**Background**

Contractors who wash photovoltaic roofs and ground arrays want a tracked cleaning robot that drives over the modules by radio, brushing and rinsing as it goes. Each machine is made to order for one customer, who also repairs it. We expect 60 a year. The maker is a small machine shop with lathes, mills, saws and welding. Its regular suppliers do laser cutting and folding, casting, moulding, printing, coating, cable work and circuit boards.

**Goals**

- Clean the full 992 mm width of a module in one pass, equally well forwards and backwards.
- Travel at 20 m/min or more, and climb a wet 20 degree slope.
- Run 2 hours on a charge at 48 V and 400 W mean. No mains cable may reach the array.
- Cross 5 mm steps between modules without catching.
- Keep the mean pressure under the treads below 15 kPa.
- Take water at 4 bar from a 12.5 mm hose. The hose pulls with 100 N, 3 kg of it hangs from the machine, and the tracks must not run over it.
- Hold a steady 1700 N from a safety line kept taut by a fall arrest block.
- Carry a stop button that cuts the drives, holds the machine on the slope and shuts the water without help from software.

**Constraints**

- 75 kg complete. It must come apart without tools into loads of no more than 60 kg.
- With its hose unplugged, it must fit a van floor of 1700 x 1400 mm.
- It works outdoors in gritty wash water, on hot glass. Exposed electrics are sealed to IP65 or better.
- Parts and labour should stay under 9,000 euros, for a sale price near 20,000. That leaves little for tooling.

## Design

**What the slope and the hose ask**

I size the drives for 85 kg, because my first weight estimate lands there and not at 75. That is 834 N. On 20 degrees the slope takes 285 N and the hose 100 N, so the tracks must pull 385 N. At the belt's 70 mm pitch radius that is 13.5 N m a side. Turning on the spot drags 610 mm of tread sideways. With friction of 0.6 the moment is 0.6 x 784 x 0.61 / 4 = 72 N m, or 8.6 N m more at each wheel. The total is 22 N m.

A 200 W gearmotor with a 50:1 reducer gives 27 N m, and 54 at peak. Its 60 rpm moves the belt 0.44 m a turn, which is 26 m/min.

**A brush at each end**

One brush at the front would save about 16 kg. But then the robot must turn round at the end of every row, and each turn scrubs the glass. The missing unit would also shift the weight more than 100 mm forward. I fit two units, each with an 1100 mm roller.

**Two equal tracks, driven from opposite corners**

Each gearmotor with its brake reaches 210 mm into the hull. Two at the same end would leave 19 mm between them and need left and right track units. I put one at the front left and one at the rear right. One track design, turned half round, then serves both sides, which suits the cost aim.

The drive wheel sits on a 20 mm stainless shaft in two 6004 bearings, which take the belt's pull. At 54 N m the 6 mm key presses on the aluminium hub with 5400 N / (19 x 2.5 mm) = 114 MPa, well below the 276 MPa yield of 6061-T6. The gearbox's 5 mm key is tighter: 7700 N / (15 x 2 mm) = 257 MPa in the stainless shaft, above the roughly 240 MPa at which annealed 303 yields. So the shaft must change to a stronger stainless steel, and the full peak needs a test. The idler slides in a slot to tension the belt.

The free wheels turn on their outer rings, and aluminium grows away from steel in the heat. A press of 0.03 mm on a 42 mm ring is used up after about 55 K, or near 75 C, and after 40 K if the bore is 0.008 mm wider, as its tolerance allows. So the rings also get retaining compound.

**A tread that bends without peeling**

The belt is a bought T10 polyurethane belt with a guide rib. It carries 22 blocks of 15 mm sponge under 5 mm chloroprene pads. A block in one piece would peel at its ends as it rounds the wheel, so each is cut across the middle into two flat halves. There are 88 pads in a robot and 5280 a year, which pays for one small compression mould. The sponge is simply cut.

**Brush units that float, but not too far**

A rigid mount would press the bristles unevenly at every step. Each unit hangs on a milled rocker above and two links below, all 117 mm long, so it rises without tilting. A spring strut carries most of its weight. A ball joint in the middle lets it roll to the lie of the glass.

Something must set the depth. An M8 screw halfway along each link bears on a bracket. One turn moves the screw 1.25 mm and the roller 2.5 mm. The working setting is 8 mm of bristle. A gate on the cross beam meets a peg with a polyurethane sleeve on the hull at about 5 degrees of roll, before the rod ends bind.

The motor hangs on one end of the unit, so a steel counterweight and a long plug in the roller balance it. Those cost about 2.2 kg a unit.

**Turning the roller**

A 150 W gearmotor gives 5 N m at 250 rpm, which is 59 N at the bristle tips. Mounted in line, it would widen the robot. I lay it parallel to the roller, along the hood's inner edge, and drive through a toothed belt. A spindle with its own two bearings takes the belt's pull, and a hexagon passes only torque to the roller. The 50.8 x 2 mm aluminium core sags 0.14 mm under 50 N spread along it.

Six 110 degree nozzles sit 180 mm apart in each hood. Their fans meet 90 / tan 55 = 63 mm out, before they reach the brush.

**Leading the hose and the safety line**

A hose plugged into the hull would lie on the glass, where a reversing track can climb it. A swivelling boom holds it 362 mm up and reaches 787 mm from the centre, past the hood when it points ahead. Toward a corner, the hose still slides over the hood. Water passes through the hollow post.

The safety line pulls on the boom's head, 124 mm above the middle of the bridge bar that carries the post. That gives 1700 x 0.124 = 210 N m. With the pull across the hull, half goes each way along the bar. At the post's hole, 24 mm of width and 12.7 mm of thickness remain, so the stress is 105 / 0.644 cm3 = 163 MPa. The hose's 60 N m on the same side make it 135 / 0.644 = 210 MPa, still under the bar's yield of 276. This sets the bar.

**A hull that lets water out**

The battery cover needs a window to swing past the rear rocker, and both covers stop short of the bridge, so sealing the whole hull is hopeless. I make it a drained room with four 12 mm holes. Bare contacts lie in an IP66 box, and the rest is potted or has sealed plugs. The stop button is in series with the coils of the contactor, the brakes and the normally shut valve.

**What sixty a year allows**

Tray, covers and hoods are laser-cut and folded 5052 sheet, and the deck is a flat one, so holes come free and no tool is needed. Side frames are 9.5 mm 6061 plate, bored for the drives. Wheels, housings and shafts are turned. Brackets are milled or cut from standard bar. The cross beam is stock slotted profile, which saves welding and drilling one. The belt cases are printed in PA12, because 60 a year of each hand would not pay for a mould. Motors, controllers, bearings, rod ends, valve and fittings are bought.

**Building and servicing**

The tray takes its side frames first, then drives, wheels and belts. Electrics follow, then deck, bridge, battery and covers. Each brush unit is then built on its beam and pinned on, and the boom goes on last.

To carry the robot, the user pulls three ball lock pins a unit and parts two plugs and a push-in hose. The battery lies under a hinged cover with two thumb screws. Undoing the idle bearing frees a roller.

**Check against the brief**

- Cleaning width: met, 1100 mm for 992, in both directions.
- Speed: met, 26 m/min against 20.
- 20 degree climb: torque is met, 22 of 27 N m. Grip is to be tested, since with 50 N resting on each brush it needs friction of 385 / (784 - 100) = 0.56 on wet glass. If the pads give less, their rubber or pattern must change.
- Run time: met with a new battery, 48 V x 20 Ah = 960 Wh against 800. A cold or aged one that gives less than 83% of that falls short, and must be replaced or make way for a larger pack. No mains cable is needed: the battery feeds everything on board.
- 5 mm steps: to be tested. The skirts stand 6 mm clear at working depth, so a single step leaves about 1 mm, less what the sponge sinks under load. With the hull tilted on one step, a rubber skirt can brush the next. If it catches, the skirts must be cut shorter.
- Tread pressure: met, 834 N on about 0.09 m2 of pad is 9 kPa, against 15. The road wheels are unsprung, so local peaks are higher.
- Hose: the loads are met. They put about 60 N m on the post, and with the boom ahead each half of the bridge is twisted by 30 N m / (0.27 x 44.45 x 12.7² mm3) = 16 MPa, a tenth of its yield in shear. Twelve nozzles need 8.4 l/min at 3 bar; the pressure loss is to be tested. Keeping the hose off the tracks is only partly met: the boom leads it clear of the robot, but slack hose on the glass would be left to the operator. So each robot needs a spring-driven hose reel, which is to stand at the array's edge and take up the slack. It adds to the price and isn't in the model yet. As the robot drives away, the reel's pull and the hose's drag on the glass have to stay within the 100 N together, to be tested at full length.
- Safety line: only partly shown. The ring it hooks into meets it by its rating, 200 kg against 173, and the bridge holds a pull across the hull, but the post's clamped foot, the ring's thread in the aluminium head, and a pull fore and aft that twists the bridge, have to be worked out and need a proof test before release. The head also turns with the hose, whose 100 N at 787 mm give 79 N m, while 1700 N on the ring, 31 mm beside the post's axis, give 53. So a hose that pulls across the line can hold the ring's screw square to it. There an M10 eye bolt would bear at most half its straight 230 kg, or 115 of the 173 kg asked. I therefore fit an M10 swivelling hoist ring, whose bail follows the line and which is rated in every direction. The ring is not meant for a free fall.
- Stop: the cut-off of drives and water and the brake torque are met, 1 x 50 = 50 N m at each wheel against 13.5. Holding on wet glass depends on the same grip as the climb, to be tested.
- 75 kg: missed, at about 85 kg. The second brush and the balance weights are the price of even cleaning both ways. Question to the buyer: is 85 kg acceptable, or should one unit go, which leaves 85 - 16 = 69 kg but a turn after every row?
- Separate loads: met, about 53 kg for the hull and 16 kg a brush unit, against 60.
- Van floor: met, 1497 x 1227 mm on 1700 x 1400, with the boom swung 30 degrees.
- Sealing: met by the ratings of the bought parts; the finished wiring is to be tested. So are the glued treads and the battery on hot glass.
- Cost: not costed; parts and labour have yet to be added up against the 9,000 euros. The repeated track unit, the stock profile and the printed cases serve it.

No sensor finds the array's edge. The operator and the line keep the robot on it. On a roof that is too little, so guarding the edge is missed: a downward-looking sensor at each end of both tracks must cut the drives and set the brakes. Where they sit depends on the stopping distance on wet glass, still to be measured, and they add cost and wiring. The model below has no such sensors yet, and no robot may be released without them.

design.py (build123d, millimetres) builds the pieces and their assembly, and ends with product, the parts list, where each made piece names the folder of its shop programs. Its other words: bodies: what moves as one, the first standing still; joins: how the copies of a body hold; joints: a tree, each at 0 in the pose drawn; stops: copies that meet at the end of a range; loops: pins that close a linkage; couples: gears, screws, belts and cables; rolls: how it runs on the floor; springs: their two ends; order: each copy with the way it comes from, and how far; show: about six seconds of the product at work; along: threaded on before the wire is fixed; slings: cloth or cord fast to two bodies; yearly: how many are made in a year; spec: the ratings, loads, sizes and flows of such a product; drives: what moves each axis; tools: tool points with their payload; harnesses: wires and cables with their ends, holds and runs, cut to length; tolerances: datums, sizes and fits that matter, by piece. Part 1 of 4:

FILE: design.py
"""Tracked solar panel cleaning robot. X is the way of travel, Y runs across, Z stands on the glass."""
import math
from collections import defaultdict, namedtuple
from contextlib import contextmanager

from build123d import *


# Stock and threads
SHIM_T, THIN, BOOM_T, SHEET, RAIL_T, PLATE, BRIDGE_T, FRAME_T = 0.91, 1.52, 2.28, 3.04, 4.76, 6.35, 12.7, 9.53
HOOD_T = THIN
G18, G14, G12 = 9.73, 13.16, 20.96  # pipe threads G1/8, G1/4 and G1/2 to ISO 228
PITCH = {3: 0.5, 4: 0.7, 5: 0.8, 6: 1, 8: 1.25, 10: 1.5, 12: 1.75, 20: 1.5, G18: 0.907, G14: 1.337, G12: 1.814}
TAP_DRILL = {3: 2.5, 4: 3.3, 5: 4.2, 6: 5, 8: 6.8, 10: 8.5, 12: 10.2, G18: 8.8, G14: 11.8, G12: 19}
CLEAR = {3: 3.4, 4: 4.5, 5: 5.5, 6: 6.6, 8: 9, 10: 11, 12: 13}
WIDE_CLEAR = {4: 5.3, 5: 6.2}  # where a bend lies between the holes of one pattern
CLINCH_HOLE = {3: 4.2, 4: 5.4, 5: 6.4}
LEAD_IN, FORK_LEAD_IN, SLIP = 0.5, 1, 0.01
IDLER_PRESS, ROAD_PRESS = 0.03, 0.025  # the middle of P7, with retaining compound and C3 play: the turning outer rings stay tight in their aluminium wheels on a hot array
K5, K6 = 0.007, 0.011  # drive shaft and brush spindle in their bearings, which have C3 play; the standing outer rings slide in H7
Bearing = namedtuple("Bearing", "bore outside width race groove slot clip")
B6001 = Bearing(12, 28, 8, 17.1, 29.4, 1.3, 1.2)  # with its circlip to DIN 472
B6002 = Bearing(15, 32, 9, 20.5, 33.7, 1.3, 1.2)
B6004 = Bearing(20, 42, 12, 27, 44.5, 1.85, 1.75)
RodEnd = namedtuple("RodEnd", "name d ball width eye thick length neck out")  # ISO 12240-4; out: from the ball to the face that it is screwed into
LINK_END, ROCKER_END = RodEnd("Rod end", 8, 15.88, 12, 24, 9, 42, 17, 28), RodEnd("Rocker rod end", 12, 22.2, 16, 32, 12, 54, 21, 28)
Pin = namedtuple("Pin", "name d grip ball handle")  # ball lock pins
LINK_PIN, ROCKER_PIN = Pin("Link pin", 8, 25, 3, 20), Pin("Rocker pin", 12, 40, 4, 26)

# Hull
HULL_X, HULL_Y, TRAY_Y, DECK_Y, BELLY_Z, RIM_Z, TRAY_R, LIP_X = 370, 229, 233, 240, 38, 154, 4, 335
WALL_X, INSIDE_Y, FRAME_Y = HULL_X - SHEET, HULL_Y - FRAME_T, HULL_Y - FRAME_T / 2
FLOOR_Z, DECK_Z = BELLY_Z + SHEET, RIM_Z + SHEET
FRAME_X, LIP_GAP, DRAIN_D = WALL_X - SHIM_T, 1, 12  # the side frames slide in with room, and are shimmed to the tray as it was folded
FLOOR_SCREW_X, WALL_SCREW_Z = (-330, -110, 110, 330), (85, 135)
DECK_SCREWS = [(x, y) for x in (-353, 353) for y in (-210, 210)]
CORNER_SCREW_X, CORNER_NOTCH = 327, (22, 10)
HATCH_X, HATCH_Y = (-320, 306), 195  # opening in the deck
HANDLE_X, HANDLE_SPAN, HANDLE_H = 203, 117, 40
BRIDGE_W, BRIDGE_SCREW_X, BRIDGE_Z = 44.45, 12, DECK_Z + BRIDGE_T
AERIAL_Y = -160
PORT_Z, SOCKET_Y, SOCKET_D, WATER_Y, BULKHEAD_D = 130, (-182, -153), 17, 195, 16
SOCKET_FLAT = 15.6 - SOCKET_D / 2  # SP17 cut-out: the flat keeps the socket from turning

# Covers
COVER_Z, COVER_GAP, COVER_TOP_Y, COVER_FOOT_Y, COVER_R = 244, 19, 128, 207, 1.6
FRONT_COVER_X, REAR_COVER_X = (232, 319), (308, 334)  # where top and foot end
COVER_TAB_X, COVER_TAB_W = 60, 30
COVER_SCREWS = [(329.5, y) for y in (-196, 196)]
NOSE_SLOPE = math.atan2(COVER_Z - THIN - DECK_Z, FRONT_COVER_X[1] - FRONT_COVER_X[0])
STOP_D, STOP_Y, STOP_DOWN = 22, 65, 28  # the stop button stands high on the front cover's nose, above the covers and away from the tracks
HINGE_Y, HINGE_LIFT, HINGE_HOLE = 148, 5, (14, 8)
REAR_SLOPE = math.atan2(COVER_Z - THIN - DECK_Z, REAR_COVER_X[1] - REAR_COVER_X[0])
HINGE_X = -REAR_COVER_X[1] + HINGE_LIFT / math.tan(REAR_SLOPE) - (HINGE_LIFT + THIN) / math.sin(REAR_SLOPE)
COVER_WINDOW = ((172, 44), (54, 66))  # widths and heights of the stepped window that clears the rocker
COVER_OPEN = 84  # friction hinges hold the cover at any angle, and its strap stops it short of the rocker
HEAD_NOTCH = (29, 32)  # from the post: the cover swings past the boom's head and tail
STAY_Y, STAY_W, STAY_T, STAY_Z, STAY_X = -124, 20, 1.5, 226, -10  # the strap runs beside the battery, from the cover's back to the bridge

# Tracks: T10 belt, 100 wide, with a guide rib
WHEEL_X, TRACK_Y, TRACK_W, BELT_PITCH, WHEEL_TEETH = 305, 293, 100, 10, 44
PITCH_R = WHEEL_TEETH * BELT_PITCH / (2 * math.pi)
TRACK_LENGTH = 4 * WHEEL_X + WHEEL_TEETH * BELT_PITCH
WHEEL_D, WHEEL_W, GROOVE = 138.2, 101, (6.5, 4.4, 2.6)  # groove: mouth, floor, depth
BELT_BACK, BELT_TOOTH, RIB_W, RIB_H, RIB_ROOM = 2, (5.3, 3.5, 2.5), 12, 5.5, 14
# Each block is cut across its middle, so that its two flat halves follow the end wheels with little shear in the sponge
PADS, RELIEF_CUT, CUSHION_L, CUSHION_T, PAD_L, PAD_W, PAD_T = 22, 0.1, 37, 15, 36, 98, 5
SIPE_PITCH, SIPE_DEPTH, LONG_SIPE, SHORT_SIPE, EDGE_SIPE = 15, 3, (22, 5.5, 30), (13, 3.5, 8), (10, 3, 45)  # length, width, from the middle
CUSHION_SINK = 1.9  # the sponge gives to the curve of the end wheel
CUSHION_R = WHEEL_D / 2 + BELT_BACK
PAD_R = CUSHION_R + CUSHION_T
PAD_PITCH, AXLE_Z = TRACK_LENGTH / PADS, PAD_R + PAD_T
RING_D, DISH_D, RING_SCREW_R = 142, 114, 61.5
ROAD_X, ROAD_D, ROAD_W, ROAD_DISH_D = (-168, -56, 56, 168), 92, 66, 85
ROAD_Z = AXLE_Z - WHEEL_D / 2 + BELT_TOOTH[2] + ROAD_D / 2
# Along the wheels' axes, from the side frame's outer face
MID = TRACK_Y - HULL_Y
WHEEL_FROM, WHEEL_TO = MID - WHEEL_W / 2, MID + WHEEL_W / 2
SPACER_L, SPACER_D = 12, 25
STACK = 2 * B6004.width + SPACER_L
DRIVE_SEAT, IDLER_SEAT, ROAD_SEAT = 23, 35, MID - B6001.width  # where the bearings begin
WEB_FROM, SHAFT_END, WEB_TO, HUB_WASHER_D = DRIVE_SEAT + STACK + SPACER_L, 99, 105, 26
PILOT_D, GEARBOX_SCREW_R, MOTOR_SHAFT_D = 50, 35, 14  # flange of a size 60 planetary gearbox
FRAME_BORE = PILOT_D + 0.5  # locates the housing; the gearbox has room in it, and centres itself in the drive shaft before it is tightened
WHEEL_KEY, MOTOR_KEY = (6, 25, 3.5), (5, 20, 3)  # DIN 6885: width, length, depth in the shaft
WHEEL_KEYWAY, PULLEY_KEYWAY = [(width - 0.02, length, depth) for width, length, depth in (WHEEL_KEY, MOTOR_KEY)]  # P9
TENSION_SLOT, TENSION_BLOCK = (-4, 20), (12.7, 25.4, 14, 45)  # slid right in, the idler lets the belt's rib over the rims

# Brush suspension: a rocker and two links make a parallelogram
LINK, LINK_ANGLE, LIFT, ROLL = 117, 5, (-15, 30), 5
ALONG_LINK = Vector(math.cos(math.radians(LINK_ANGLE)), 0, math.sin(math.radians(LINK_ANGLE)))
PIN_D, FORK_GAP, FORK_W, CLEVIS_T, CLEVIS_BASE, CLEVIS_SCREW = 8, 12.2, 24.8, 20, 6, 20
CLEVIS_REACH, FOOT_REACH, LINK_Y = 28, 42, 194
ROCKER_AT, LINK_AT, STRUT_AT = Vector(352, 0, 174), Vector(HULL_X + CLEVIS_REACH, 0, 66), Vector(HULL_X + FOOT_REACH, 0, 57)
BALL_AT, HANGER_AT = ROCKER_AT + ALONG_LINK * LINK, LINK_AT + ALONG_LINK * LINK
ROCKER_T, ROCKER_Y, STRUT_LEVER = 19, 65, 53
BLOCK_Y, BLOCK_W, BLOCK_LUG, BLOCK_FOOT, BLOCK_SCREW_Y = ROCKER_Y + 1.2, 24, 10.5, 6, (90, 108)
STRUT_TOP = ROCKER_AT + ALONG_LINK * STRUT_LEVER
STRUT_L, STRUT_SEATS = (STRUT_TOP - STRUT_AT).length, (18, 29)
SPRING_D, SPRING_WIRE, SPRING_COILS, SPRING_FREE, SPRING_L = 30, 3.2, 11, 118, STRUT_L - sum(STRUT_SEATS)
# A screw through each link, set from above, fixes how deep the bristles work, holds the unit level past the array's edge, and lifts it for parking
WORKING_LIFT, DEPTH_SCREW, DEPTH_TURNS = -4, (8, 45, 1.6), (-5, 10, 32)  # screw: thread, length, nylon tip; turns: parked, backed off, out
DEPTH_ANGLE, DEPTH_BRACKET_W, DEPTH_TAPER, DEPTH_DROP = (101.6, 41.275, PLATE), 54, 8, 31
LINK_FOOT_REACH = CLEVIS_REACH - PLATE  # it stands on the depth bracket
# A gate on the cross beam straddles a peg on the hull: its legs meet the peg's buffer and end the unit's roll at every lift, before a rod end binds
PEG_Y, PEG_Z, PEG_D, PEG_L, PEG_LIP, PEG_WASHER_D = 72, 110, 25, 118, (23, 2.5), 64
BUFFER = (28, 20, 40)  # polyurethane tube, 90 Shore A; it is stretched over the peg's lip, and rolls behind it
GATE_W, GATE_T, GATE_Z, GATE_SCREW = 69.85, 22.225, (42, 170), 28
GATE_MOUTH, GATE_THROAT, GATE_ROOF = 48.5, 40, 158

# Brush unit
BRUSH_D, BRUSH_W, CORE_D, CORE_WALL, SLEEVE_BORE, STUB_D, PLUG_L = 170, 1100, 50.8, 2, 51.5, 15, 28
IDLE_PLUG_L = 110  # with the counterweight it balances the drive, so that the brush presses evenly
DRIVE_HEX, HEX_PLAY, HEX_ENGAGED = 19.05, 0.25, 10  # the roller slips onto the hexagon of its spindle, which only drives it
NOSE_D, NOSE_L, HUB_BUSH_D, HUB_BUSH_L = 18, 8, 20, 10  # the spindle's round nose carries the roller, in a bush
STUB_SHOULDER = 20  # an end screw clamps the flange bearing against it, and so keeps the roller on the spindle
SPINDLE_SEAT, SPINDLE_GAP, SPINDLE_SHOULDER, SPINDLE_BARREL, SPINDLE_FLANGE = -17, 4.5, 19, 40, 68  # the seat from the arm's inner face
SPINDLE_STACK = 2 * B6002.width + SPINDLE_GAP
BRUSH_AT = Vector(630, 0, BRUSH_D / 2)
PULLEY_TEETH, DRIVE_PITCH, CENTRES, DRIVE_SLOPE = 30, 5, 207.5, 20.5  # belt 565-5M
ALONG_DRIVE = Vector(math.cos(math.radians(DRIVE_SLOPE)), 0, -math.sin(math.radians(DRIVE_SLOPE)))
MOTOR_AT = BRUSH_AT - ALONG_DRIVE * CENTRES
ARM_Y, HOOD_Y, HOOD_R = 570, 580, 2.5
MOTOR_SCREW_R, MOTOR_BOSS_D, BEARING_BOLT, PULLEY_FROM = 22, 22, 26.5, 10
INSERT_D, INSERT_FROM, INSERT_L, INSERT_SCREW, BEARING_FLANGE, BEARING_BOSS = 24, 2, 18.5, 15.6, 6.5, 13  # flange bearing unit
BEAM_W, BEAM_H, BEAM_SLOT, BEAM_LIP = 30, 60, 15, 2.2  # slotted profile 30 x 60, slot 8
BEAM_AT = HANGER_AT + Vector(0, 0, CLEVIS_REACH + BEAM_H / 2)
BRACKET_FOOT, BRACKET_THROAT, BRACKET_GAP, BRACKET_W = 8, 13, ROCKER_END.width + 0.2, ROCKER_PIN.grip - 0.4
BEAM_BACK = BEAM_AT.X - BEAM_W / 2
HOOD = [(BEAM_BACK - HOOD_T, 191), (516, 216), (575, 194), (691, 184), (741, 126), (741, 81)]
HOOD_FLANGE_Z, HOOD_FLANGE_Y, HOOD_NOTCH = 140, ARM_Y - 2, (110, 176)
HOOD_SCREW_Y = [side * y for side in (-1, 1) for y in range(120, 521, 200)]
CAP_SCREWS, CAP_RIVET_Y = [(525, 194), (635, 150)], HOOD_Y - 14
CASE_R, CASE_BELLY, CASE_H, CASE_WALL = 35, 45, 48, 3
CASE_SCREWS, CASE_SEAM = [(CENTRES / 2 + u, v) for u, v in ((-57, 35), (76, 33), (-76, -33), (0, -38), (76, -33))], (0.8, 0.6)
WEIGHT_D, WEIGHT_L = 55, 60
SPLASH_T, SPLASH_Z, SPLASH_Y, CLAMP_W = 2, 14, ARM_Y - 4, 16
SKIRT_Y, SKIRT_SCREW_Z, SKIRT_SCREW_Y, APRON_SCREW_Y = CAP_RIVET_Y - 7, 90, range(-550, 551, 220), range(-525, 526, 350)
NOZZLE_Y, RAIL_Y, RAIL_W, RAIL_RIVET_Y = range(-450, 451, 180), 484, 24, (-473, 0, 473)
TUBE_D, TUBE_BORE, FEED_D, FEED_Y, TEE_H, TEE_ARM, TEE_STOP = 10, 7.5, 8, 42, 32, 22, 7

# Hose boom
BOOM_W, HEAD_L, HEAD_Z, BOOM_L, TIP_Z, TIP_H, TIP_L = 38.1, 44.45, (262, 330), 683, 362, 31.75, 40  # it rises clear of the spray bars at full lift and roll
BOOM_TAIL, SPACER_ROD, BOOM_SWING = -44, 9.525, -7
HEAD_NOSE, EYE_AT, EYE_THREAD = 38.1, (25.5, 287), (10, 17)  # the safety line's eye swivels with the head, above the covers and the tracks
BOOM_KNEE, TIP_EDGES = BOOM_L - TIP_L, (TIP_Z - 16, TIP_Z + 16)
BOOM_RISE = [(tip - root) / (BOOM_KNEE - HEAD_L / 2) for root, tip in zip(HEAD_Z, TIP_EDGES)]  # of the lower and the upper edge
HEAD_SCREWS = [(x, z) for x in (-16, 16) for z in (269, 323)]
TIP_SCREWS = [(BOOM_L - 28, TIP_Z + z) for z in (-10, 10)]
BOOM_SPACERS = [(-35, 322)] + [(x, HEAD_Z[edge] + BOOM_RISE[edge] * (x - HEAD_L / 2) + inset) for x in (146, 330, 514) for edge, inset in ((1, -7), (0, 7))]
POST_D, POST_BODY, POST_BORE, POST_THREAD, POST_STUD, POST_TOP = 25, 31, 9, 20, 26, 337
CLIP_GROOVE_D, BUSH_D, BUSH_FLANGE = 23.9, 28, 1.5

# Electrics. The hull is a wet, drained room: what stands on its floor is sealed, and all bare contacts lie in the electrics box
BATTERY_AT, BATTERY, CRADLE_H, STRAP_W = (-160, 0), (196, 176, 146), 40, 25
CRADLE_HOLES = [(x, y) for x in (-60, 60) for y in (-50, 50)]
CONTROLLER_AT, CONTROLLER = {"rear": (0, -148), "front": (165, -148)}, (80, 110, 30)
CONTROLLER_HOLES = [(x, y) for x in (-45, 45) for y in (-49, 49)]
CHANNEL_Y, SUPPLY_X, CONTROLLER_PORT_Z, FIN_H = ((-39, -13), (13, 39)), (20, -10), 17, 4
BREAKER_AT, BREAKER_HOLES = (-85, 170), [(0, -25), (0, 25)]
BOX_AT, BOX, BOX_WALL, LID_H, BOX_POST, BOX_BOSS = (155, 50), (160, 240, 120), 3, 15, 15, 9
BOX_LUGS, LID_SCREWS, MOUNTING_HOLES = [[(i * x, k * y) for i in (-1, 1) for k in (-1, 1)] for x, y in ((88, 106), (72, 112), (25, 106))]
# In the box, from its middle
BOARD_AT, BOARD, BOARD_T, STANDOFF_L = (25, 12), (140, 100), 1.6, 12
BOARD_HOLES = [(x, y) for x in (-65, 0, 65) for y in (-45, 45)]
CONTACTOR_AT, CONTACTOR_HOLES = (-49, 70), [(0, -34), (0, 34)]
RECEIVER_AT, RECEIVER_HOLES = (-49, -60), [(0, -38), (0, 38)]
Gland = namedtuple("Gland", "name nut d flats nut_flats height cable")  # metric cable glands, as tightened on their cables
MAIN_GLAND, SUPPLY_GLAND = Gland("Main gland", "Main gland nut", 20, 25, 26, 27, 11.5), Gland("Supply gland", "Supply gland nut", 16, 19, 22, 23, 8.3)
SMALL_GLAND, COAX_GLAND = Gland("Small gland", "Small gland nut", 12, 15, 18, 21, 4.8), Gland("Coax gland", "Small gland nut", 12, 15, 18, 21, 2.5)
VENT = Gland("Breather", "Small gland nut", 12, 17, 18, 8, 0)
# Gland, the way its wall faces, its place along the wall and its height
BOX_ENTRIES = {"main": (MAIN_GLAND, 180, 5, 27), "aerial": (COAX_GLAND, 180, 88, 88), "right brake": (SMALL_GLAND, 180, 61, 88), "valve": (SMALL_GLAND, 180, 34, 80),
               "stop": (SMALL_GLAND, 180, -40, 88), "rear bus": (SMALL_GLAND, 270, -49, 90), "rear supply": (SUPPLY_GLAND, 270, -14, 66),
               "front supply": (SUPPLY_GLAND, 270, 19, 66), "front bus": (SMALL_GLAND, 270, 49, 90), "left brake": (SMALL_GLAND, 0, 53, 88), "vent": (VENT, 0, -60, 80)}

X, Y, Z = Vector(1, 0, 0), Vector(0, 1, 0), Vector(0, 0, 1)
CUT = Mode.SUBTRACT


# ---------------------------------------------------------------- Features
def frame(origin, z, x=None):
    return Plane(origin=origin, x_dir=x, z_dir=z).location


def disc(d, z0, z1, mode=Mode.ADD):
    add(Solid.make_cylinder(d / 2, z1 - z0, Plane.XY.offset(z0)), mode=mode)


def taper(d0, d1, z0, z1):
    add(Solid.make_cone(d0 / 2, d1 / 2, z1 - z0, Plane.XY.offset(z0)))


def rod(d, start, way, length, mode=Mode.ADD):
    add(Solid.make_cylinder(d / 2, length, Plane(origin=start, z_dir=way)), mode=mode)


def brick(x0, x1, y0, y1, z0, z1, mode=Mode.ADD):
    add(Solid.make_box(x1 - x0, y1 - y0, z1 - z0, Plane(origin=(x0, y0, z0))), mode=mode)


def hexagon(flats, z0, z1, mode=Mode.ADD):
    with BuildSketch(Plane.XY.offset(z0)) as outline:
        RegularPolygon(flats / 2, 6, major_radius=False)
    extrude(outline.sketch, z1 - z0, mode=mode)


def rims(part, *where):
    """The round edges about Z, each given by diameter and height."""
    return [e for e in part.edges().filter_by(GeomType.CIRCLE) if any(abs(2 * e.radius - d) + (e.arc_center - Z * z).length < 1e-3 for d, z in where)]


def corners(sketch, *points):
    return [v for v in sketch.vertices() if any(math.dist((v.X, v.Y), tuple(p)[:2]) < 1e-3 for p in points)]


def outline(*points):
    """A polygon that faces up, whichever way round its corners are given."""
    points = [tuple(p)[:2] for p in points]
    turn = sum(a[0] * b[1] - a[1] * b[0] for a, b in zip(points, points[1:] + points[:1]))
    Polygon(*points[:: 1 if turn > 0 else -1], align=None)


def circles(d, points):
    with Locations(*points):
        Circle(d / 2, mode=CUT)


def shifted(points, by):
    return [(x + by[0], y + by[1]) for x, y in points]


def side_view(point):
    return point.X, point.Z


Drilling = namedtuple("Drilling", "kind d at way depth")


def drill(holes):
    """Holes that are drilled, reamed or tapped through, or blind with their drill point and the tap's run-out."""
    for kind, d, at, way, depth in holes:
        rod(d, at, way, depth, CUT)
        if kind.startswith("blind"):
            r, deep = (d / 2, depth) if kind == "blind" else (TAP_DRILL[d] / 2, depth + 3 * PITCH[d])
            rod(2 * r, at, way, deep, CUT)
            add(Solid.make_cone(r, 0, 0.6 * r, Plane(origin=Vector(at) + way * deep, z_dir=way)), mode=CUT)


def beside(points, distance):
    """The line that runs at a distance to the right of a folded one."""
    points = [Vector(p) for p in points]
    normals = [(b - a).normalized().cross(Z) for a, b in zip(points, points[1:])]
    return [p + (m + n) * (distance / (1 + m.dot(n))) for p, m, n in zip(points, normals[:1] + normals, normals + normals[-1:])]


def folded(points, t, r):
    """Section of a folded sheet that lies to the right of the points, with inner bend radius r."""
    near, far = beside(points, 0), beside(points, t)
    with BuildSketch() as section:
        outline(*near, *far[::-1])
        for k in range(1, len(near) - 1):
            inner, outer = (near, far) if (near[k] - near[k - 1]).cross(near[k + 1] - near[k]).Z > 0 else (far, near)
            fillet(corners(section, inner[k]), r)
            fillet(corners(section, outer[k]), r + t)
    return section.sketch


def bend(panel, a, b, angle, t=THIN, r=COVER_R):
    """Adds a bend to the left of the edge a to b of a panel, upward if the angle is positive, and gives the plane of the flange."""
    a, b = panel.from_local_coords(Vector(a)), panel.from_local_coords(Vector(b))
    edge = Plane(origin=(a + b) / 2, x_dir=b - a, z_dir=panel.z_dir)
    height, up = t + r if angle > 0 else -r, panel.z_dir * t
    section = Face(Wire.make_polygon([a, b, b + up, a + up]))
    revolve(section, Axis(a + panel.z_dir * height, (b - a) * angle), abs(angle))
    return Plane(edge.location * Pos(0, 0, height) * Rot(angle, 0, 0) * Pos(0, 0, -height))


def keyway(key, shaft_d, middle):
    width, length, depth = key
    with BuildSketch(Plane(origin=(shaft_d / 2 - depth, 0, middle), x_dir=Z, z_dir=X)) as seat:
        SlotOverall(length, width)
    return seat.sketch


# ---------------------------------------------------------------- Hull
LIP_NUTS = DECK_SCREWS + [(end * ROCKER_AT.X, side * y) for end in (-1, 1) for side in (-1, 1) for y in BLOCK_SCREW_Y]
HINGE_SCREWS = [(HINGE_X - HINGE_HOLE[0], side * HINGE_Y + k * HINGE_HOLE[1]) for side in (-1, 1) for k in (-1, 1)]
WALL_NUTS = [(y + k * CLEVIS_SCREW, z) for y, z in ((-LINK_Y, LINK_AT.Z), (0, STRUT_AT.Z), (LINK_Y, LINK_AT.Z)) for k in (-1, 1)]
UNIT_SCREWS = [*shifted(CONTROLLER_HOLES, CONTROLLER_AT["rear"]), *shifted(CONTROLLER_HOLES, CONTROLLER_AT["front"]), *shifted(BREAKER_HOLES, BREAKER_AT)]
BOXED_SCREWS = shifted(CONTACTOR_HOLES, CONTACTOR_AT) + shifted(RECEIVER_HOLES, RECEIVER_AT)
STANDOFFS = shifted([(-y, x) for x, y in BOARD_HOLES], BOARD_AT)
FLOOR_NUTS = UNIT_SCREWS + shifted(BOX_LUGS, BOX_AT) + shifted(CRADLE_HOLES, BATTERY_AT)
HANDLE_SCREW_X = [x + k * HANDLE_SPAN / 2 for x in (-HANDLE_X, HANDLE_X) for k in (-1, 1)]
RIM_SCREW_X = HANDLE_SCREW_X + [-COVER_TAB_X, -BRIDGE_SCREW_X, BRIDGE_SCREW_X, COVER_TAB_X]
TENSION_Y = INSIDE_Y - TENSION_BLOCK[0] / 2


def bolt_circle(radius, count=4, start=45):
    return [(radius * math.cos(a), radius * math.sin(a)) for a in (math.radians(start + 360 * k / count) for k in range(count))]


def make_tray():
    half = [(LIP_X, RIM_Z), (HULL_X, RIM_Z), (HULL_X, BELLY_Z)]
    section = folded(half + [(-x, z) for x, z in half[::-1]], SHEET, TRAY_R)
    with BuildPart() as tray:
        extrude(Plane.XZ * section, TRAY_Y, both=True)
        floor = [(CLEAR[5], [(x, y) for x in FLOOR_SCREW_X for y in (-FRAME_Y, FRAME_Y)]), (CLINCH_HOLE[4], FLOOR_NUTS),
                 (DRAIN_D, [(x, y) for x in (-348, 348) for y in (-208, 208)])]
        sheets = [(Plane.XY.offset(BELLY_Z), floor), (Plane.XY.offset(RIM_Z - SHEET), [(CLINCH_HOLE[5], LIP_NUTS), (CLINCH_HOLE[4], HINGE_SCREWS)])]
        for end, x in ((1, WALL_X), (-1, -HULL_X)):
            sheets.append((Plane.YZ.offset(x), [(WIDE_CLEAR[5], [(y, z) for y in (-FRAME_Y, FRAME_Y) for z in WALL_SCREW_Z]), (CLINCH_HOLE[5], WALL_NUTS),
                                                (CLEAR[6], [(-end * TENSION_Y, AXLE_Z)]), (CLEAR[12], [(PEG_Y, PEG_Z)]), (BULKHEAD_D + 0.3, [(WATER_Y, PORT_Z)])]))
        for plane, patterns in sheets:
            with BuildSketch(plane):
                for d, points in patterns:
                    with Locations(*points):
                        Circle(d / 2)
            extrude(amount=SHEET, mode=CUT)
        with BuildSketch(Plane.YZ.offset(WALL_X), Plane.YZ.offset(-HULL_X)):
            with Locations(*[(y, PORT_Z) for y in SOCKET_Y]):
                Circle(SOCKET_D / 2 + 0.15)
            with Locations((0, PORT_Z + SOCKET_FLAT + 0.15)):
                Rectangle(2 * TRAY_Y, SOCKET_D, align=(Align.CENTER, Align.MIN), mode=CUT)
        extrude(amount=SHEET, mode=CUT)
    return tray.part


SIDE_FRAME_HOLES = [*[Drilling("drill", CLEAR[5], (WHEEL_X + x, AXLE_Z + z, FRAME_T), -Z, FRAME_T) for x, z in bolt_circle(GEARBOX_SCREW_R)],
                    *[Drilling("blind tap", 5, (x, FLOOR_Z, FRAME_T / 2), Y, 11) for x in FLOOR_SCREW_X],
                    *[Drilling("blind tap", 5, (x, RIM_Z, FRAME_T / 2), -Y, 13) for x in (*RIM_SCREW_X, -CORNER_SCREW_X, CORNER_SCREW_X)],
                    *[Drilling("blind tap", 5, (end * FRAME_X, z, FRAME_T / 2), X * -end, 11) for end in (-1, 1) for z in WALL_SCREW_Z]]


def make_side_frame():
    half = [(LIP_X - 1.5, RIM_Z), (LIP_X - 1.5, RIM_Z - SHEET - LIP_GAP), (FRAME_X, RIM_Z - SHEET - LIP_GAP), (FRAME_X, FLOOR_Z)]
    with BuildPart() as side:
        with BuildSketch() as plate:
            outline(*half, *[(-x, z) for x, z in half[::-1]])
            fillet([v for v in plate.vertices() if abs(v.X) > LIP_X], TRAY_R + 1)
            circles(FRAME_BORE, [(WHEEL_X, AXLE_Z)])
            circles(10.2, [(x, ROAD_Z) for x in ROAD_X])
            with Locations((-WHEEL_X + sum(TENSION_SLOT) / 2, AXLE_Z)):
                SlotCenterToCenter(TENSION_SLOT[1] - TENSION_SLOT[0], 12.4, mode=CUT)
        extrude(amount=FRAME_T)
        drill(SIDE_FRAME_HOLES)
    return side.part


def make_frame_shim():  # picked from sheet of 0.61 to 1.21 to fill the gap
    with BuildPart() as shim:
        with BuildSketch():
            with Locations((0, sum(WALL_SCREW_Z) / 2)):
                RectangleRounded(12, WALL_SCREW_Z[1] - WALL_SCREW_Z[0] + 18, 2)
            circles(WIDE_CLEAR[5], [(0, z) for z in WALL_SCREW_Z])
        extrude(amount=SHIM_T)
    return shim.part


def make_deck():
    with BuildPart() as deck:
        with BuildSketch():
            RectangleRounded(2 * HULL_X, 2 * DECK_Y, 4)
            with Locations((sum(HATCH_X) / 2, 0)):
                RectangleRounded(HATCH_X[1] - HATCH_X[0], 2 * HATCH_Y, 15, mode=CUT)
            circles(CLEAR[5], [(x, y) for x in (*RIM_SCREW_X, -CORNER_SCREW_X) for y in (-FRAME_Y, FRAME_Y)])
            circles(WIDE_CLEAR[5], LIP_NUTS)
            circles(WIDE_CLEAR[4], HINGE_SCREWS)
            circles(CLINCH_HOLE[4], COVER_SCREWS)
        extrude(amount=SHEET)
    return deck.part


def cover_shell(top_x, foot_x, notch=None):
    """Top, sloping sides with their tabs, sloping end and upright back of a cover; gives the end's plane, its slope and the length to its foot."""
    height, side_run, end_run, relief, seam = COVER_Z - THIN - DECK_Z, COVER_FOOT_Y - COVER_TOP_Y, foot_x - top_x, 1.5, 0.2
    side_slope, end_slope = math.atan2(height, side_run), math.atan2(height, end_run)
    side_back, end_back = COVER_R * math.tan(side_slope / 2), COVER_R * math.tan(end_slope / 2)
    x0, x1, y1 = COVER_GAP + COVER_R, top_x - end_back, COVER_TOP_Y - side_back
    top = Plane.XY.offset(COVER_Z - THIN)
    with BuildSketch(top) as panel:
        outline((x0, -y1), (x1, -y1), (x1, y1), (x0, y1))
        chamfer(panel.vertices(), relief)
    extrude(panel.sketch, THIN)
    slant, middle = math.hypot(height, side_run), (x0 + x1) / 2
    hem = slant - side_back - (COVER_R + THIN) * math.tan(side_slope / 2)
    hip = lambda v: top_x + end_run * (v + side_back) / slant - seam
    corner = [(hip(hem - notch[1]), hem - notch[1]), (hip(hem) - notch[0], hem - notch[1]), (hip(hem) - notch[0], hem)] if notch else [(hip(hem), hem)]
    for side in (-1, 1):
        plane = bend(top, *[(x0 + relief, side * y1), (x1 - relief, side * y1)][::side], -math.degrees(side_slope))
        with BuildSketch(plane) as panel:
            outline(*[(side * (x - middle), v) for x, v in ((x0 + relief, 0), (x1 - relief, 0), (hip(relief), relief), *corner, (BRIDGE_W / 2 + 2, hem),
                                                            (BRIDGE_W / 2 + 2, hem - 22), (COVER_GAP + seam, hem - 22), (COVER_GAP + seam, relief))])
        extrude(panel.sketch, THIN)
        tab = bend(plane, (side * (COVER_TAB_X - middle) - COVER_TAB_W / 2, hem), (side * (COVER_TAB_X - middle) + COVER_TAB_W / 2, hem), math.degrees(side_slope))
        with BuildSketch(tab) as panel:
            Rectangle(COVER_TAB_W, 25, align=(Align.CENTER, Align.MIN))
            fillet(panel.vertices().group_by(Axis.Y)[-1], 5)
            circles(6.5, [(0, FRAME_Y - abs(tab.origin.Y))])
        extrude(panel.sketch, THIN)
    end_hem = math.hypot(height, end_run) - end_back - (COVER_R + THIN) * math.tan(end_slope / 2)
    for x, way, slope, back, length in ((x0, 1, math.pi / 2, COVER_R, height - 18), (x1, -1, end_slope, end_back, end_hem)):
        plane = bend(top, (x, -way * (y1 - relief)), (x, way * (y1 - relief)), -math.degrees(slope))
        half = [(y1 - relief, 0), *[(COVER_TOP_Y + side_run * (v + back) * math.sin(slope) / height - seam, v) for v in (relief, length)]]
        with BuildSketch(plane) as panel:
            outline(*half, *[(-u, v) for u, v in half[::-1]])
        extrude(panel.sketch, THIN)
    return plane, math.degrees(end_slope), end_hem


STOP_PLACE = Pos(FRONT_COVER_X[0], STOP_Y, COVER_Z - THIN) * Rot(0, math.degrees(NOSE_SLOPE), 0) * Pos(STOP_DOWN, 0, THIN)


def make_front_cover():
    with BuildPart() as cover:
        nose, slope, hem = cover_shell(*FRONT_COVER_X)
        half = COVER_FOOT_Y - 2
        foot = bend(nose, (-half, hem), (half, hem), slope)
        with BuildSketch(foot) as flange:
            Rectangle(2 * half, 16, align=(Align.CENTER, Align.MIN))
            fillet(flange.vertices().group_by(Axis.Y)[-1], 3)
            circles(5.5, [(y, x - foot.origin.X) for x, y in COVER_SCREWS])
        extrude(amount=THIN)
        with BuildSketch(STOP_PLACE):
            Circle(STOP_D / 2 + 0.2)
        extrude(amount=-THIN, mode=CUT)
    return cover.part


def make_battery_cover():
    with BuildPart() as cover:
        tail, _, hem = cover_shell(*REAR_COVER_X, CORNER_NOTCH)
        axis = tail.to_local_coords(Vector(-HINGE_X, 0, DECK_Z + HINGE_LIFT)).Y
        with BuildSketch(tail) as window:
            for width, height in COVER_WINDOW:
                with Locations((0, hem + 2)):
                    Rectangle(width, height, align=(Align.CENTER, Align.MAX))
            fillet(window.vertices(), 1.5)
            with Locations(*[(side * HINGE_Y + k * HINGE_HOLE[1], axis - HINGE_HOLE[0]) for side in (-1, 1) for k in (-1, 1)]):
                Circle(2.1)
        extrude(amount=THIN, mode=CUT)
        rod(4.2, (COVER_GAP - THIN, -STAY_Y, STAY_Z), X, THIN, CUT)
        brick(0, HEAD_NOTCH[0], -HEAD_NOTCH[1], HEAD_NOTCH[1], DECK_Z, COVER_Z, CUT)
    return cover.part


BRIDGE_Y, BRIDGE_SCREWS = FRAME_Y + 10, [(x, y) for x in (-BRIDGE_SCREW_X, BRIDGE_SCREW_X) for y in (-FRAME_Y, FRAME_Y)]
BRIDGE_HOLES = [Drilling("drill", POST_THREAD + 0.5, (0, 0, 0), Z, BRIDGE_T), Drilling("drill", CLEAR[6], (0, AERIAL_Y, 0), Z, BRIDGE_T), Drilling("tap", 5, (STAY_X, STAY_Y, 0), Z, BRIDGE_T),
                *[Drilling("drill", 5.8, (x, y, 0), Z, BRIDGE_T) for x, y in BRIDGE_SCREWS]]


def make_bridge():  # it leads the pull of hose and safety line from the post into the side frames
    with BuildPart() as bridge:
        brick(-BRIDGE_W / 2, BRIDGE_W / 2, -BRIDGE_Y, BRIDGE_Y, 0, BRIDGE_T)
        drill(BRIDGE_HOLES)
    return bridge.part


def make_battery_cradle():
    x, y, relief = BATTERY[0] / 2 + 1 - COVER_R, BATTERY[1] / 2 + 1 - COVER_R, 4
    with BuildPart() as cradle:
        with BuildSketch() as base:
            Rectangle(2 * x, 2 * y)
            chamfer(base.vertices(), relief)
            circles(CLEAR[4], CRADLE_HOLES)
        extrude(amount=THIN)
        for turn, half, out in ((0, x, y), (90, y, x), (180, x, y), (270, y, x)):
            wall = bend(Plane.XY.rotated((0, 0, turn)), (relief - half, out), (half - relief, out), 90)
            with BuildSketch(wall) as flange:
                Rectangle(2 * (half - relief), CRADLE_H - wall.origin.Z, align=(Align.CENTER, Align.MIN))
                fillet(flange.vertices().group_by(Axis.Y)[-1], 6)
                if half == x:
                    with Locations((0, CRADLE_H - 12 - wall.origin.Z)):
                        SlotCenterToCenter(STRAP_W + 1, 4, mode=CUT)
            extrude(amount=THIN)
    return cradle.part


def make_mounting_plate():
    with BuildPart() as plate:
        with BuildSketch() as flat:
            Rectangle(BOX[0] - 2 * BOX_WALL - 2, BOX[1] - 2 * BOX_WALL - 6)
            with GridLocations(BOX[0], BOX[1], 2, 2):
                Rectangle(2 * BOX_POST + 2, 2 * BOX_POST + 2, mode=CUT)
            fillet(flat.vertices(), 2)
            circles(CLEAR[4], MOUNTING_HOLES)
            circles(CLINCH_HOLE[4], BOXED_SCREWS)
            circles(CLINCH_HOLE[3], STANDOFFS)
        extrude(amount=THIN)
    return plate.part


def make_control_board():
    with BuildPart() as board:
        with BuildSketch():
            Rectangle(*BOARD)
            circles(3.2, BOARD_HOLES)
        extrude(amount=BOARD_T)
    return board.part


# ---------------------------------------------------------------- Tracks
RING_HOLES = [Drilling("blind tap", 3, (x, y, WHEEL_TO), -Z, 6.5) for x, y in bolt_circle(RING_SCREW_R, start=0)]
PULLER_HOLES = [Drilling("blind tap", 5, (0, y, WEB_TO), -Z, 10) for y in (-22, 22)]
IDLER_WEB = (IDLER_SEAT - 4, IDLER_SEAT + STACK + 6)
IDLER_HOLES = [Drilling("drill", 24, (x, y, IDLER_WEB[1]), -Z, IDLER_WEB[1] - IDLER_WEB[0]) for x, y in bolt_circle(38, 8, 22.5)]
RIB_GROOVE_D, ROAD_GROOVE_D, HUB_BORE, HUB_KEYWAY = WHEEL_D - 2 * RIB_H - 2, ROAD_D - 8, B6004.bore + SLIP, 12.8


def toothed_rim():
    """The T10 rim that both end wheels share."""
    mouth, floor, depth = GROOVE
    with BuildSketch(Plane.XY.offset(WHEEL_FROM)) as teeth:
        Circle(WHEEL_D / 2)
        with PolarLocations(WHEEL_D / 2, WHEEL_TEETH):
            Polygon((0, mouth / 2), (-depth, floor / 2), (-depth, -floor / 2), (0, -mouth / 2), align=None, mode=CUT)
    extrude(teeth.sketch, WHEEL_W)
    disc(RING_D, MID - RIB_ROOM / 2, MID + RIB_ROOM / 2, CUT)
    disc(RIB_GROOVE_D, MID - RIB_ROOM / 2, MID + RIB_ROOM / 2)


def bearing_bore(bearing, seat, stack, mouth, over):
    """A bore for bearings from their shoulder to the mouth, with the circlip's groove behind them."""
    disc(bearing.outside + over, seat, mouth, CUT)
    disc(bearing.groove, seat + stack, seat + stack + bearing.slot, CUT)


def make_drive_wheel():
    with BuildPart() as wheel:
        toothed_rim()
        disc(DISH_D, WHEEL_FROM, WEB_FROM, CUT)
        disc(DISH_D, WEB_TO, WHEEL_TO, CUT)
        disc(HUB_BORE, WEB_FROM, WEB_TO, CUT)
        disc(HUB_WASHER_D + 1, SHAFT_END, WEB_TO, CUT)  # the hub washer is sunk in the face
        chamfer(rims(wheel, (DISH_D, WHEEL_FROM), (DISH_D, WHEEL_TO), (HUB_BORE, WEB_FROM), (HUB_BORE, SHAFT_END)), LEAD_IN)
        fillet(rims(wheel, (DISH_D, WEB_FROM), (DISH_D, WEB_TO)), 2)
        brick(0, HUB_KEYWAY, -WHEEL_KEY[0] / 2, WHEEL_KEY[0] / 2, WEB_FROM, WEB_TO, CUT)
        drill(RING_HOLES + PULLER_HOLES)
    return wheel.part


def make_idler_wheel():
    with BuildPart() as wheel:
        toothed_rim()
        disc(DISH_D, WHEEL_FROM, IDLER_WEB[0], CUT)
        disc(DISH_D, IDLER_WEB[1], WHEEL_TO, CUT)
        disc(B6004.outside - 5, *IDLER_WEB, CUT)
        bearing_bore(B6004, IDLER_SEAT, STACK, IDLER_WEB[1], -IDLER_PRESS)
        chamfer(rims(wheel, (DISH_D, WHEEL_FROM), (DISH_D, WHEEL_TO), (B6004.outside - IDLER_PRESS, IDLER_WEB[1])), LEAD_IN)
        fillet(rims(wheel, (DISH_D, IDLER_WEB[0]), (DISH_D, IDLER_WEB[1])), 2)
        drill(RING_HOLES + IDLER_HOLES)
    return wheel.part


def make_flange_ring():
    with BuildPart() as ring:
        with BuildSketch():
            Circle(RING_D / 2)
            Circle(DISH_D / 2, mode=CUT)
            circles(CLEAR[3], [hole.at[:2] for hole in RING_HOLES])
        extrude(amount=SHEET)
    return ring.part


def make_hub_washer():
    return tube(HUB_WASHER_D, 8.4, PLATE)


ROAD_WEB = (ROAD_SEAT - 4, ROAD_SEAT + 2 * B6001.width + 4)


def make_road_wheel():
    start, end = MID - ROAD_W / 2, MID + ROAD_W / 2
    with BuildPart() as wheel:
        disc(ROAD_D, start, MID - RIB_ROOM / 2)
        disc(ROAD_GROOVE_D, MID - RIB_ROOM / 2, MID + RIB_ROOM / 2)
        disc(ROAD_D, MID + RIB_ROOM / 2, end)
        disc(ROAD_DISH_D, start, ROAD_WEB[0], CUT)
        disc(ROAD_DISH_D, ROAD_WEB[1], end, CUT)
        disc(B6001.outside - 4, *ROAD_WEB, CUT)
        bearing_bore(B6001, ROAD_SEAT, 2 * B6001.width, ROAD_WEB[1], -ROAD_PRESS)
        chamfer(rims(wheel, (ROAD_D, start), (ROAD_D, end), (ROAD_DISH_D, start), (ROAD_DISH_D, end), (B6001.outside - ROAD_PRESS, ROAD_WEB[1])), LEAD_IN)
        fillet(rims(wheel, (ROAD_DISH_D, ROAD_WEB[0]), (ROAD_DISH_D, ROAD_WEB[1])), 2)
    return wheel.part


ROAD_AXLE_END, IDLER_AXLE_END = ROAD_SEAT + 2 * B6001.width, IDLER_SEAT + STACK
ROAD_STUD, IDLER_STUD, DRAW = (10, 23), (12, 38), 0.3  # a journal ends short of its stack by DRAW, so that the screw clamps
ROAD_AXLE_HOLES = [Drilling("blind tap", 5, (0, 0, ROAD_AXLE_END - DRAW), -Z, 11), Drilling("drill", 5, (11, 0, 8), -X, 22)]
IDLER_AXLE_HOLES = [Drilling("blind tap", 8, (0, 0, IDLER_AXLE_END - DRAW), -Z, 16), Drilling("drill", 5, (17, 0, 8), -X, 34)]


def stub_axle(stud, body_d, collar_d, bearing, seat, end, holes):
    """Stud, body with a tommy hole, collar and journal."""
    with BuildPart() as axle:
        disc(stud[0], -stud[1], 0)
        disc(body_d, 0, seat - 8)
        disc(collar_d, seat - 8, seat)
        disc(bearing.bore - SLIP, seat, end - DRAW)
        chamfer(rims(axle, (body_d, 0), (body_d, seat - 8), (bearing.bore - SLIP, end - DRAW)), LEAD_IN)
        chamfer(rims(axle, (stud[0], -stud[1])), 1.2)
        fillet(rims(axle, (collar_d, seat - 8)), 2)
        drill(holes)
    return axle.part


def make_road_axle():
    return stub_axle(ROAD_STUD, 22, 16, B6001, ROAD_SEAT, ROAD_AXLE_END, ROAD_AXLE_HOLES)


def make_idler_axle():
    return stub_axle(IDLER_STUD, 34, SPACER_D, B6004, IDLER_SEAT, IDLER_AXLE_END, IDLER_AXLE_HOLES)


def make_bearing_spacer():
    with BuildPart() as spacer:
        disc(SPACER_D, 0, SPACER_L)
        disc(B6004.bore + 0.1, 0, SPACER_L, CUT)
        chamfer(rims(spacer, (SPACER_D, 0), (SPACER_D, SPACER_L)), LEAD_IN)
    return spacer.part


HOUSING_FLANGE, HOUSING_END = 10, WEB_FROM - 2
HOUSING_HOLES = [Drilling("drill", CLEAR[5], (x, y, 0), Z, HOUSING_FLANGE) for x, y in bolt_circle(GEARBOX_SCREW_R)]


def make_drive_housing():
    flange_d, barrel_d, spigot_d = 82, 56, FRAME_BORE - 0.05
    with BuildPart() as housing:
        disc(spigot_d, -5, 0)
        disc(flange_d, 0, HOUSING_FLANGE)
        disc(barrel_d, HOUSING_FLANGE, HOUSING_END)
        disc(B6004.outside - 6, -5, DRIVE_SEAT, CUT)
        bearing_bore(B6004, DRIVE_SEAT, STACK, HOUSING_END, SLIP)
        chamfer(rims(housing, (spigot_d, -5), (flange_d, HOUSING_FLANGE), (barrel_d, HOUSING_END), (B6004.outside + SLIP, HOUSING_END)), LEAD_IN)
        fillet(rims(housing, (barrel_d, HOUSING_FLANGE)), 2)
        drill(HOUSING_HOLES)
    return housing.part


SHAFT_HOLE = Drilling("blind tap", 8, (0, 0, SHAFT_END - DRAW), -Z, 16)
SOCKET_FROM, SOCKET_TO, SHAFT_HEAD_D, WHEEL_SEAT_D, WHEEL_KEY_AT = -4, 19.5, 33, B6004.bore - 0.02, (WEB_FROM + SHAFT_END) / 2
SOCKET_KEYWAY, KEYWAY_END = 9.3, 17
RUN_OUT = Drilling("blind", 5.5, (SHAFT_HEAD_D / 2, 0, KEYWAY_END), -X, 11)  # the keyway's chips break off here


def make_drive_shaft():
    with BuildPart() as shaft:
        disc(SHAFT_HEAD_D, SOCKET_FROM, DRIVE_SEAT - 1)
        disc(SPACER_D + 1, DRIVE_SEAT - 1, DRIVE_SEAT)
        disc(B6004.bore + K5, DRIVE_SEAT, DRIVE_SEAT + STACK)
        taper(B6004.bore + K5, WHEEL_SEAT_D, DRIVE_SEAT + STACK, DRIVE_SEAT + STACK + 1)
        disc(WHEEL_SEAT_D, DRIVE_SEAT + STACK + 1, SHAFT_END - DRAW)  # the bearings slip over this
        disc(MOTOR_SHAFT_D + SLIP, SOCKET_FROM, SOCKET_TO, CUT)  # a closed hub round the gearbox's keyed shaft
        chamfer(rims(shaft, (SHAFT_HEAD_D, SOCKET_FROM), (MOTOR_SHAFT_D + SLIP, SOCKET_FROM), (WHEEL_SEAT_D, SHAFT_END - DRAW)), LEAD_IN)
        brick(0, SOCKET_KEYWAY, -MOTOR_KEY[0] / 2, MOTOR_KEY[0] / 2, SOCKET_FROM, KEYWAY_END, CUT)
        extrude(keyway(WHEEL_KEYWAY, B6004.bore, WHEEL_KEY_AT), 6, mode=CUT)
        drill([SHAFT_HOLE, RUN_OUT])
    return shaft.part


TENSION_HOLES = [Drilling("drill", 12.2, (0, 0, TENSION_BLOCK[0]), -Z, TENSION_BLOCK[0]), Drilling("blind tap", 6, (TENSION_BLOCK[3], 0, TENSION_BLOCK[0] / 2), -X, 30)]


def make_tension_block():
    thick, wide, behind, ahead = TENSION_BLOCK
    with BuildPart() as block:
        brick(-behind, ahead, -wide / 2, wide / 2, 0, thick)
        drill(TENSION_HOLES)
    return block.part


def make_cushion():
    with BuildPart() as cushion:
        brick(0, CUSHION_L, -TRACK_W / 2, TRACK_W / 2, 0, CUSHION_T)
    return cushion.part


def make_tread_pad():
    rows = [(LONG_SIPE, (0.5, 1.5), 90), (SHORT_SIPE, (0, 1, 2), 90), (EDGE_SIPE, (0,), 0)]
    with BuildPart() as pad:
        brick(0, PAD_L, -PAD_W / 2, PAD_W / 2, 0, PAD_T)
        with BuildSketch(Plane.XY.offset(PAD_T)):
            for (length, width, y), columns, turn in rows:
                with Locations(*[(column * SIPE_PITCH, side * y) for column in columns for side in (-1, 1)]):
                    SlotOverall(length, width, rotation=turn)
        extrude(amount=-SIPE_DEPTH, mode=CUT)
    return pad.part


# ---------------------------------------------------------------- Brush suspension
ROCKER_NOSE, ROCKER_SLOT = LINK - ROCKER_END.out, (STRUT_LEVER - 16, STRUT_LEVER + 14)
ROCKER_CHEEK = 19
ROCKER_HOLES = [*[Drilling("blind tap", 6, (0, side * ROCKER_Y, 0), Y * -side, 13) for side in (-1, 1)],
                Drilling("drill", PIN_D + 0.1, (STRUT_LEVER, ROCKER_CHEEK, 0), -Y, 2 * ROCKER_CHEEK), Drilling("tap", ROCKER_END.d, (ROCKER_NOSE, 0, 0), -X, ROCKER_NOSE - ROCKER_SLOT[1] + 3)]


def make_rocker():
    with BuildPart() as rocker:
        with BuildSketch() as plan:
            half = [(-12, ROCKER_Y), (14, ROCKER_Y), (14, 14), (STRUT_LEVER - 22, 14), (STRUT_LEVER - 13, ROCKER_CHEEK), (STRUT_LEVER + 15, ROCKER_CHEEK), (ROCKER_NOSE, 12)]
            outline(*half, *[(x, -y) for x, y in half[::-1]])
            fillet([v for v in plan.vertices() if 13 < abs(v.Y) < 20], 8)
            with Locations((sum(ROCKER_SLOT) / 2, 0)):
                RectangleRounded(ROCKER_SLOT[1] - ROCKER_SLOT[0], FORK_GAP, 5, mode=CUT)
        extrude(amount=ROCKER_T / 2, both=True)
        drill(ROCKER_HOLES)
    return rocker.part


PIVOT_H = ROCKER_AT.Z - DECK_Z
PIVOT_BLOCK_HOLES = [Drilling("ream", 10, (0, PIVOT_H, 0), X, BLOCK_LUG), *[Drilling("drill", CLEAR[5], (y - BLOCK_Y, 0, 0), Y, BLOCK_FOOT) for y in BLOCK_SCREW_Y]]


def make_pivot_block():
    toe = BLOCK_SCREW_Y[1] - BLOCK_Y + 9
    with BuildPart() as block:
        with BuildSketch() as section:
            outline((0, 0), (toe, 0), (toe, BLOCK_FOOT), (BLOCK_LUG, BLOCK_FOOT), (BLOCK_LUG, PIVOT_H + 11), (0, PIVOT_H + 11))
            fillet(corners(section, (BLOCK_LUG, BLOCK_FOOT)), 5)
        extrude(amount=BLOCK_W / 2, both=True)
        drill(PIVOT_BLOCK_HOLES)
    return block.part

def clevis_holes(reach):
    return [Drilling("drill", PIN_D + 0.1, (FORK_W / 2, reach, 0), -X, FORK_W), *[Drilling("drill", CLEAR[5], (x, 0, 0), Y, CLEVIS_BASE) for x in (-CLEVIS_SCREW, CLEVIS_SCREW)]]


def make_clevis(reach=CLEVIS_REACH):
    toe, tip, throat = CLEVIS_SCREW + 6, reach + 10, max(reach - 17, CLEVIS_BASE + 1)
    half = [(toe, 0), (toe, CLEVIS_BASE), (FORK_W / 2, CLEVIS_BASE), (FORK_W / 2, tip), (FORK_GAP / 2, tip), (FORK_GAP / 2, throat)]
    with BuildPart() as clevis:
        with BuildSketch() as section:
            outline(*half, *[(-x, y) for x, y in half[::-1]])
            fillet(corners(section, *[(side * x, y) for x, y in (half[2], half[5]) for side in (-1, 1)]), 3.3)
            chamfer(corners(section, (-FORK_GAP / 2, tip), (FORK_GAP / 2, tip)), FORK_LEAD_IN)
        extrude(amount=CLEVIS_T / 2, both=True)
        drill(clevis_holes(reach))
    return clevis.part


def make_link_foot():
    return make_clevis(LINK_FOOT_REACH)


def make_strut_foot():
    return make_clevis(FOOT_REACH)


BRACKET_PIN = (BEAM_AT.X - BEAM_W / 2 - BALL_AT.X, BALL_AT.Z - BEAM_AT.Z)
TOP_BRACKET_HOLES = [Drilling("drill", ROCKER_PIN.d + 0.1, (*BRACKET_PIN, BRACKET_W / 2), -Z, BRACKET_W), *[Drilling("drill", CLEAR[8], (0, y, 0), X, BRACKET_FOOT) for y in (-BEAM_SLOT, BEAM_SLOT)]]


def make_top_bracket():
    (x, y), eye, heel = BRACKET_PIN, ROCKER_END.eye / 2, BEAM_SLOT + 14
    with BuildPart() as bracket:
        with BuildSketch() as side:
            outline((0, -heel), (BRACKET_FOOT, -heel), (BRACKET_FOOT, heel), (x + eye, y - 14), (x + eye, y + eye), (x - 8, y + eye), (0, BEAM_H / 2 + 4))
            fillet([v for v in side.vertices() if v.X > 0 and v.Y > 0], 8)
        extrude(amount=BRACKET_W / 2, both=True)
        with BuildSketch(Plane.XZ):
            half = [(BRACKET_THROAT, BRACKET_GAP / 2), (x + eye - FORK_LEAD_IN, BRACKET_GAP / 2), (x + eye, BRACKET_GAP / 2 + FORK_LEAD_IN)]
            outline(*half, *[(u, -v) for u, v in half[::-1]])
        extrude(amount=-y - eye, mode=CUT)
        drill(TOP_BRACKET_HOLES)
    return bracket.part


PEG_SEAT_D, PEG_SEAT = BUFFER[1] - 0.4, (PEG_L - PEG_LIP[1] - BUFFER[2] - 1, PEG_L - PEG_LIP[1])
PEG_HOLES = [Drilling("blind tap", 12, (0, 0, 0), Z, 28), Drilling("drill", 8, (PEG_D / 2, 0, PEG_SEAT[0] - 12), -X, PEG_D)]  # its screw, and a tommy hole
GATE_SCREWS = [(x, z) for x in (-GATE_SCREW, GATE_SCREW) for z in (-BEAM_SLOT, BEAM_SLOT)]
GATE_HOLES = [Drilling("drill", CLEAR[5], (x, z, GATE_T), -Z, GATE_T) for x, z in GATE_SCREWS]


def make_roll_peg():
    with BuildPart() as peg:
        disc(PEG_D, 0, PEG_SEAT[0])
        disc(PEG_SEAT_D, *PEG_SEAT)
        disc(PEG_LIP[0], PEG_SEAT[1], PEG_L)
        chamfer(rims(peg, (PEG_D, 0)), LEAD_IN)
        chamfer(rims(peg, (PEG_LIP[0], PEG_L)), 1.8)
        drill(PEG_HOLES)
    return peg.part


def make_peg_washer():  # one on each side of the end wall spreads the peg's moment
    return tube(PEG_WASHER_D, CLEAR[12], PLATE)


def make_roll_buffer():
    return tube(*BUFFER)


def gate_slot():
    """It widens downward, where the peg lies farther from the roll axis, and runs out at the foot, so that the unit lifts off."""
    half = [(GATE_THROAT / 2, GATE_ROOF - BEAM_AT.Z), (GATE_MOUTH / 2, GATE_Z[0] - BUFFER[0] / 2 - BEAM_AT.Z)]
    with BuildSketch() as slot:
        outline(*half, *[(-x, z) for x, z in half[::-1]])
        fillet(slot.vertices(), BUFFER[0] / 2 - 1)
    return slot.sketch


def make_roll_gate():
    slot = gate_slot()
    with BuildPart() as gate:
        brick(-GATE_W / 2, GATE_W / 2, GATE_Z[0] - BEAM_AT.Z, GATE_Z[1] - BEAM_AT.Z, 0, GATE_T)
        extrude(slot, GATE_T, mode=CUT)
        drill(GATE_HOLES)
    return gate.part


DEPTH_BRACKET_HOLES = [Drilling("drill", CLEAR[5], (0, DEPTH_DROP, z), X, DEPTH_ANGLE[2]) for z in (-CLEVIS_SCREW, CLEVIS_SCREW)]


def make_depth_bracket():
    reach, height, wall = DEPTH_ANGLE
    heel = DEPTH_BRACKET_W / 2
    toe = heel - reach * math.tan(math.radians(DEPTH_TAPER))
    with BuildPart() as bracket:
        with BuildSketch():
            outline((0, 0), (reach, 0), (reach, wall), (wall, wall), (wall, height), (0, height))
        extrude(amount=heel, both=True)
        with BuildSketch(Plane.XZ):
            outline((0, -heel), (reach, -toe), (reach, toe), (0, heel))
        extrude(amount=-height, mode=Mode.INTERSECT)
        drill(DEPTH_BRACKET_HOLES)
    return bracket.part


LINK_ROD_L, LINK_ROD_FLATS = LINK - 2 * LINK_END.out, 19.05
LINK_ROD_HOLES = [Drilling("blind tap", 8, (0, 0, 0), Z, 18), Drilling("blind tap", 8, (0, 0, LINK_ROD_L), -Z, 18),
                  Drilling("tap", DEPTH_SCREW[0], (0, LINK_ROD_FLATS / 2, LINK_ROD_L / 2), -Y, LINK_ROD_FLATS)]


def make_link_rod():
    with BuildPart() as link:
        hexagon(LINK_ROD_FLATS, 0, LINK_ROD_L)
        drill(LINK_ROD_HOLES)
    return link.part


def tube(d, bore, length):
    with BuildPart() as piece:
        disc(d, 0, length)
        disc(bore, 0, length, CUT)
    return piece.part


def make_strut_spring():
    return tube(SPRING_D, SPRING_D - 2 * SPRING_WIRE, SPRING_L)


# ---------------------------------------------------------------- Brush unit
BEAM_HOLES = [Drilling("tap", 8, (0, y, end * ARM_Y), Z * -end, 22) for y in (-BEAM_SLOT, BEAM_SLOT) for end in (-1, 1)]
DRIVE_LINE = Pos(*side_view(MOTOR_AT)) * Rot(0, 0, -DRIVE_SLOPE)


def on_drive_line(points):
    return [tuple((DRIVE_LINE * Pos(*p)).position)[:2] for p in points]


def beam_section():
    half = [(1, 4.1), (-BEAM_LIP, 4.1), (-BEAM_LIP, 8.2), (-5, 8.2), (-9, 4.2)]
    with BuildSketch() as section:
        RectangleRounded(BEAM_W, BEAM_H, 2)
        slots = [Pos(side * BEAM_W / 2, y) * Rot(0, 0, 90 - 90 * side) for side in (-1, 1) for y in (-BEAM_SLOT, BEAM_SLOT)]
        with Locations(*slots, *[Pos(0, end * BEAM_H / 2) * Rot(0, 0, 90 * end) for end in (-1, 1)]):
            Polygon(*half, *[(x, -y) for x, y in half[::-1]], align=None, mode=CUT)
        Polygon((12.5, 4.5), (8.5, 4.5), (4, 9), (-4, 9), (-8.5, 4.5), (-12.5, 4.5), (-12.5, -4.5), (-8.5, -4.5), (-4, -9), (4, -9), (8.5, -4.5), (12.5, -4.5), align=None, mode=CUT)
        circles(TAP_DRILL[8], [(0, -BEAM_SLOT), (0, BEAM_SLOT)])
    return section.sketch


def make_cross_beam():
    with BuildPart() as beam:
        extrude(beam_section(), ARM_Y, both=True)
        drill(BEAM_HOLES)
    return beam.part


BEARING_BOLTS = on_drive_line([(CENTRES - BEARING_BOLT, 0), (CENTRES + BEARING_BOLT, 0)])
WEIGHT_ARM_HOLES = [Drilling("tap", d, (x, z, PLATE), -Z, PLATE) for d, points in ((4, CAP_SCREWS), (6, BEARING_BOLTS)) for x, z in points]
DRIVE_ARM_HOLES = WEIGHT_ARM_HOLES + [Drilling("tap", 4, (x, z, PLATE), -Z, PLATE) for x, z in on_drive_line(CASE_SCREWS)]
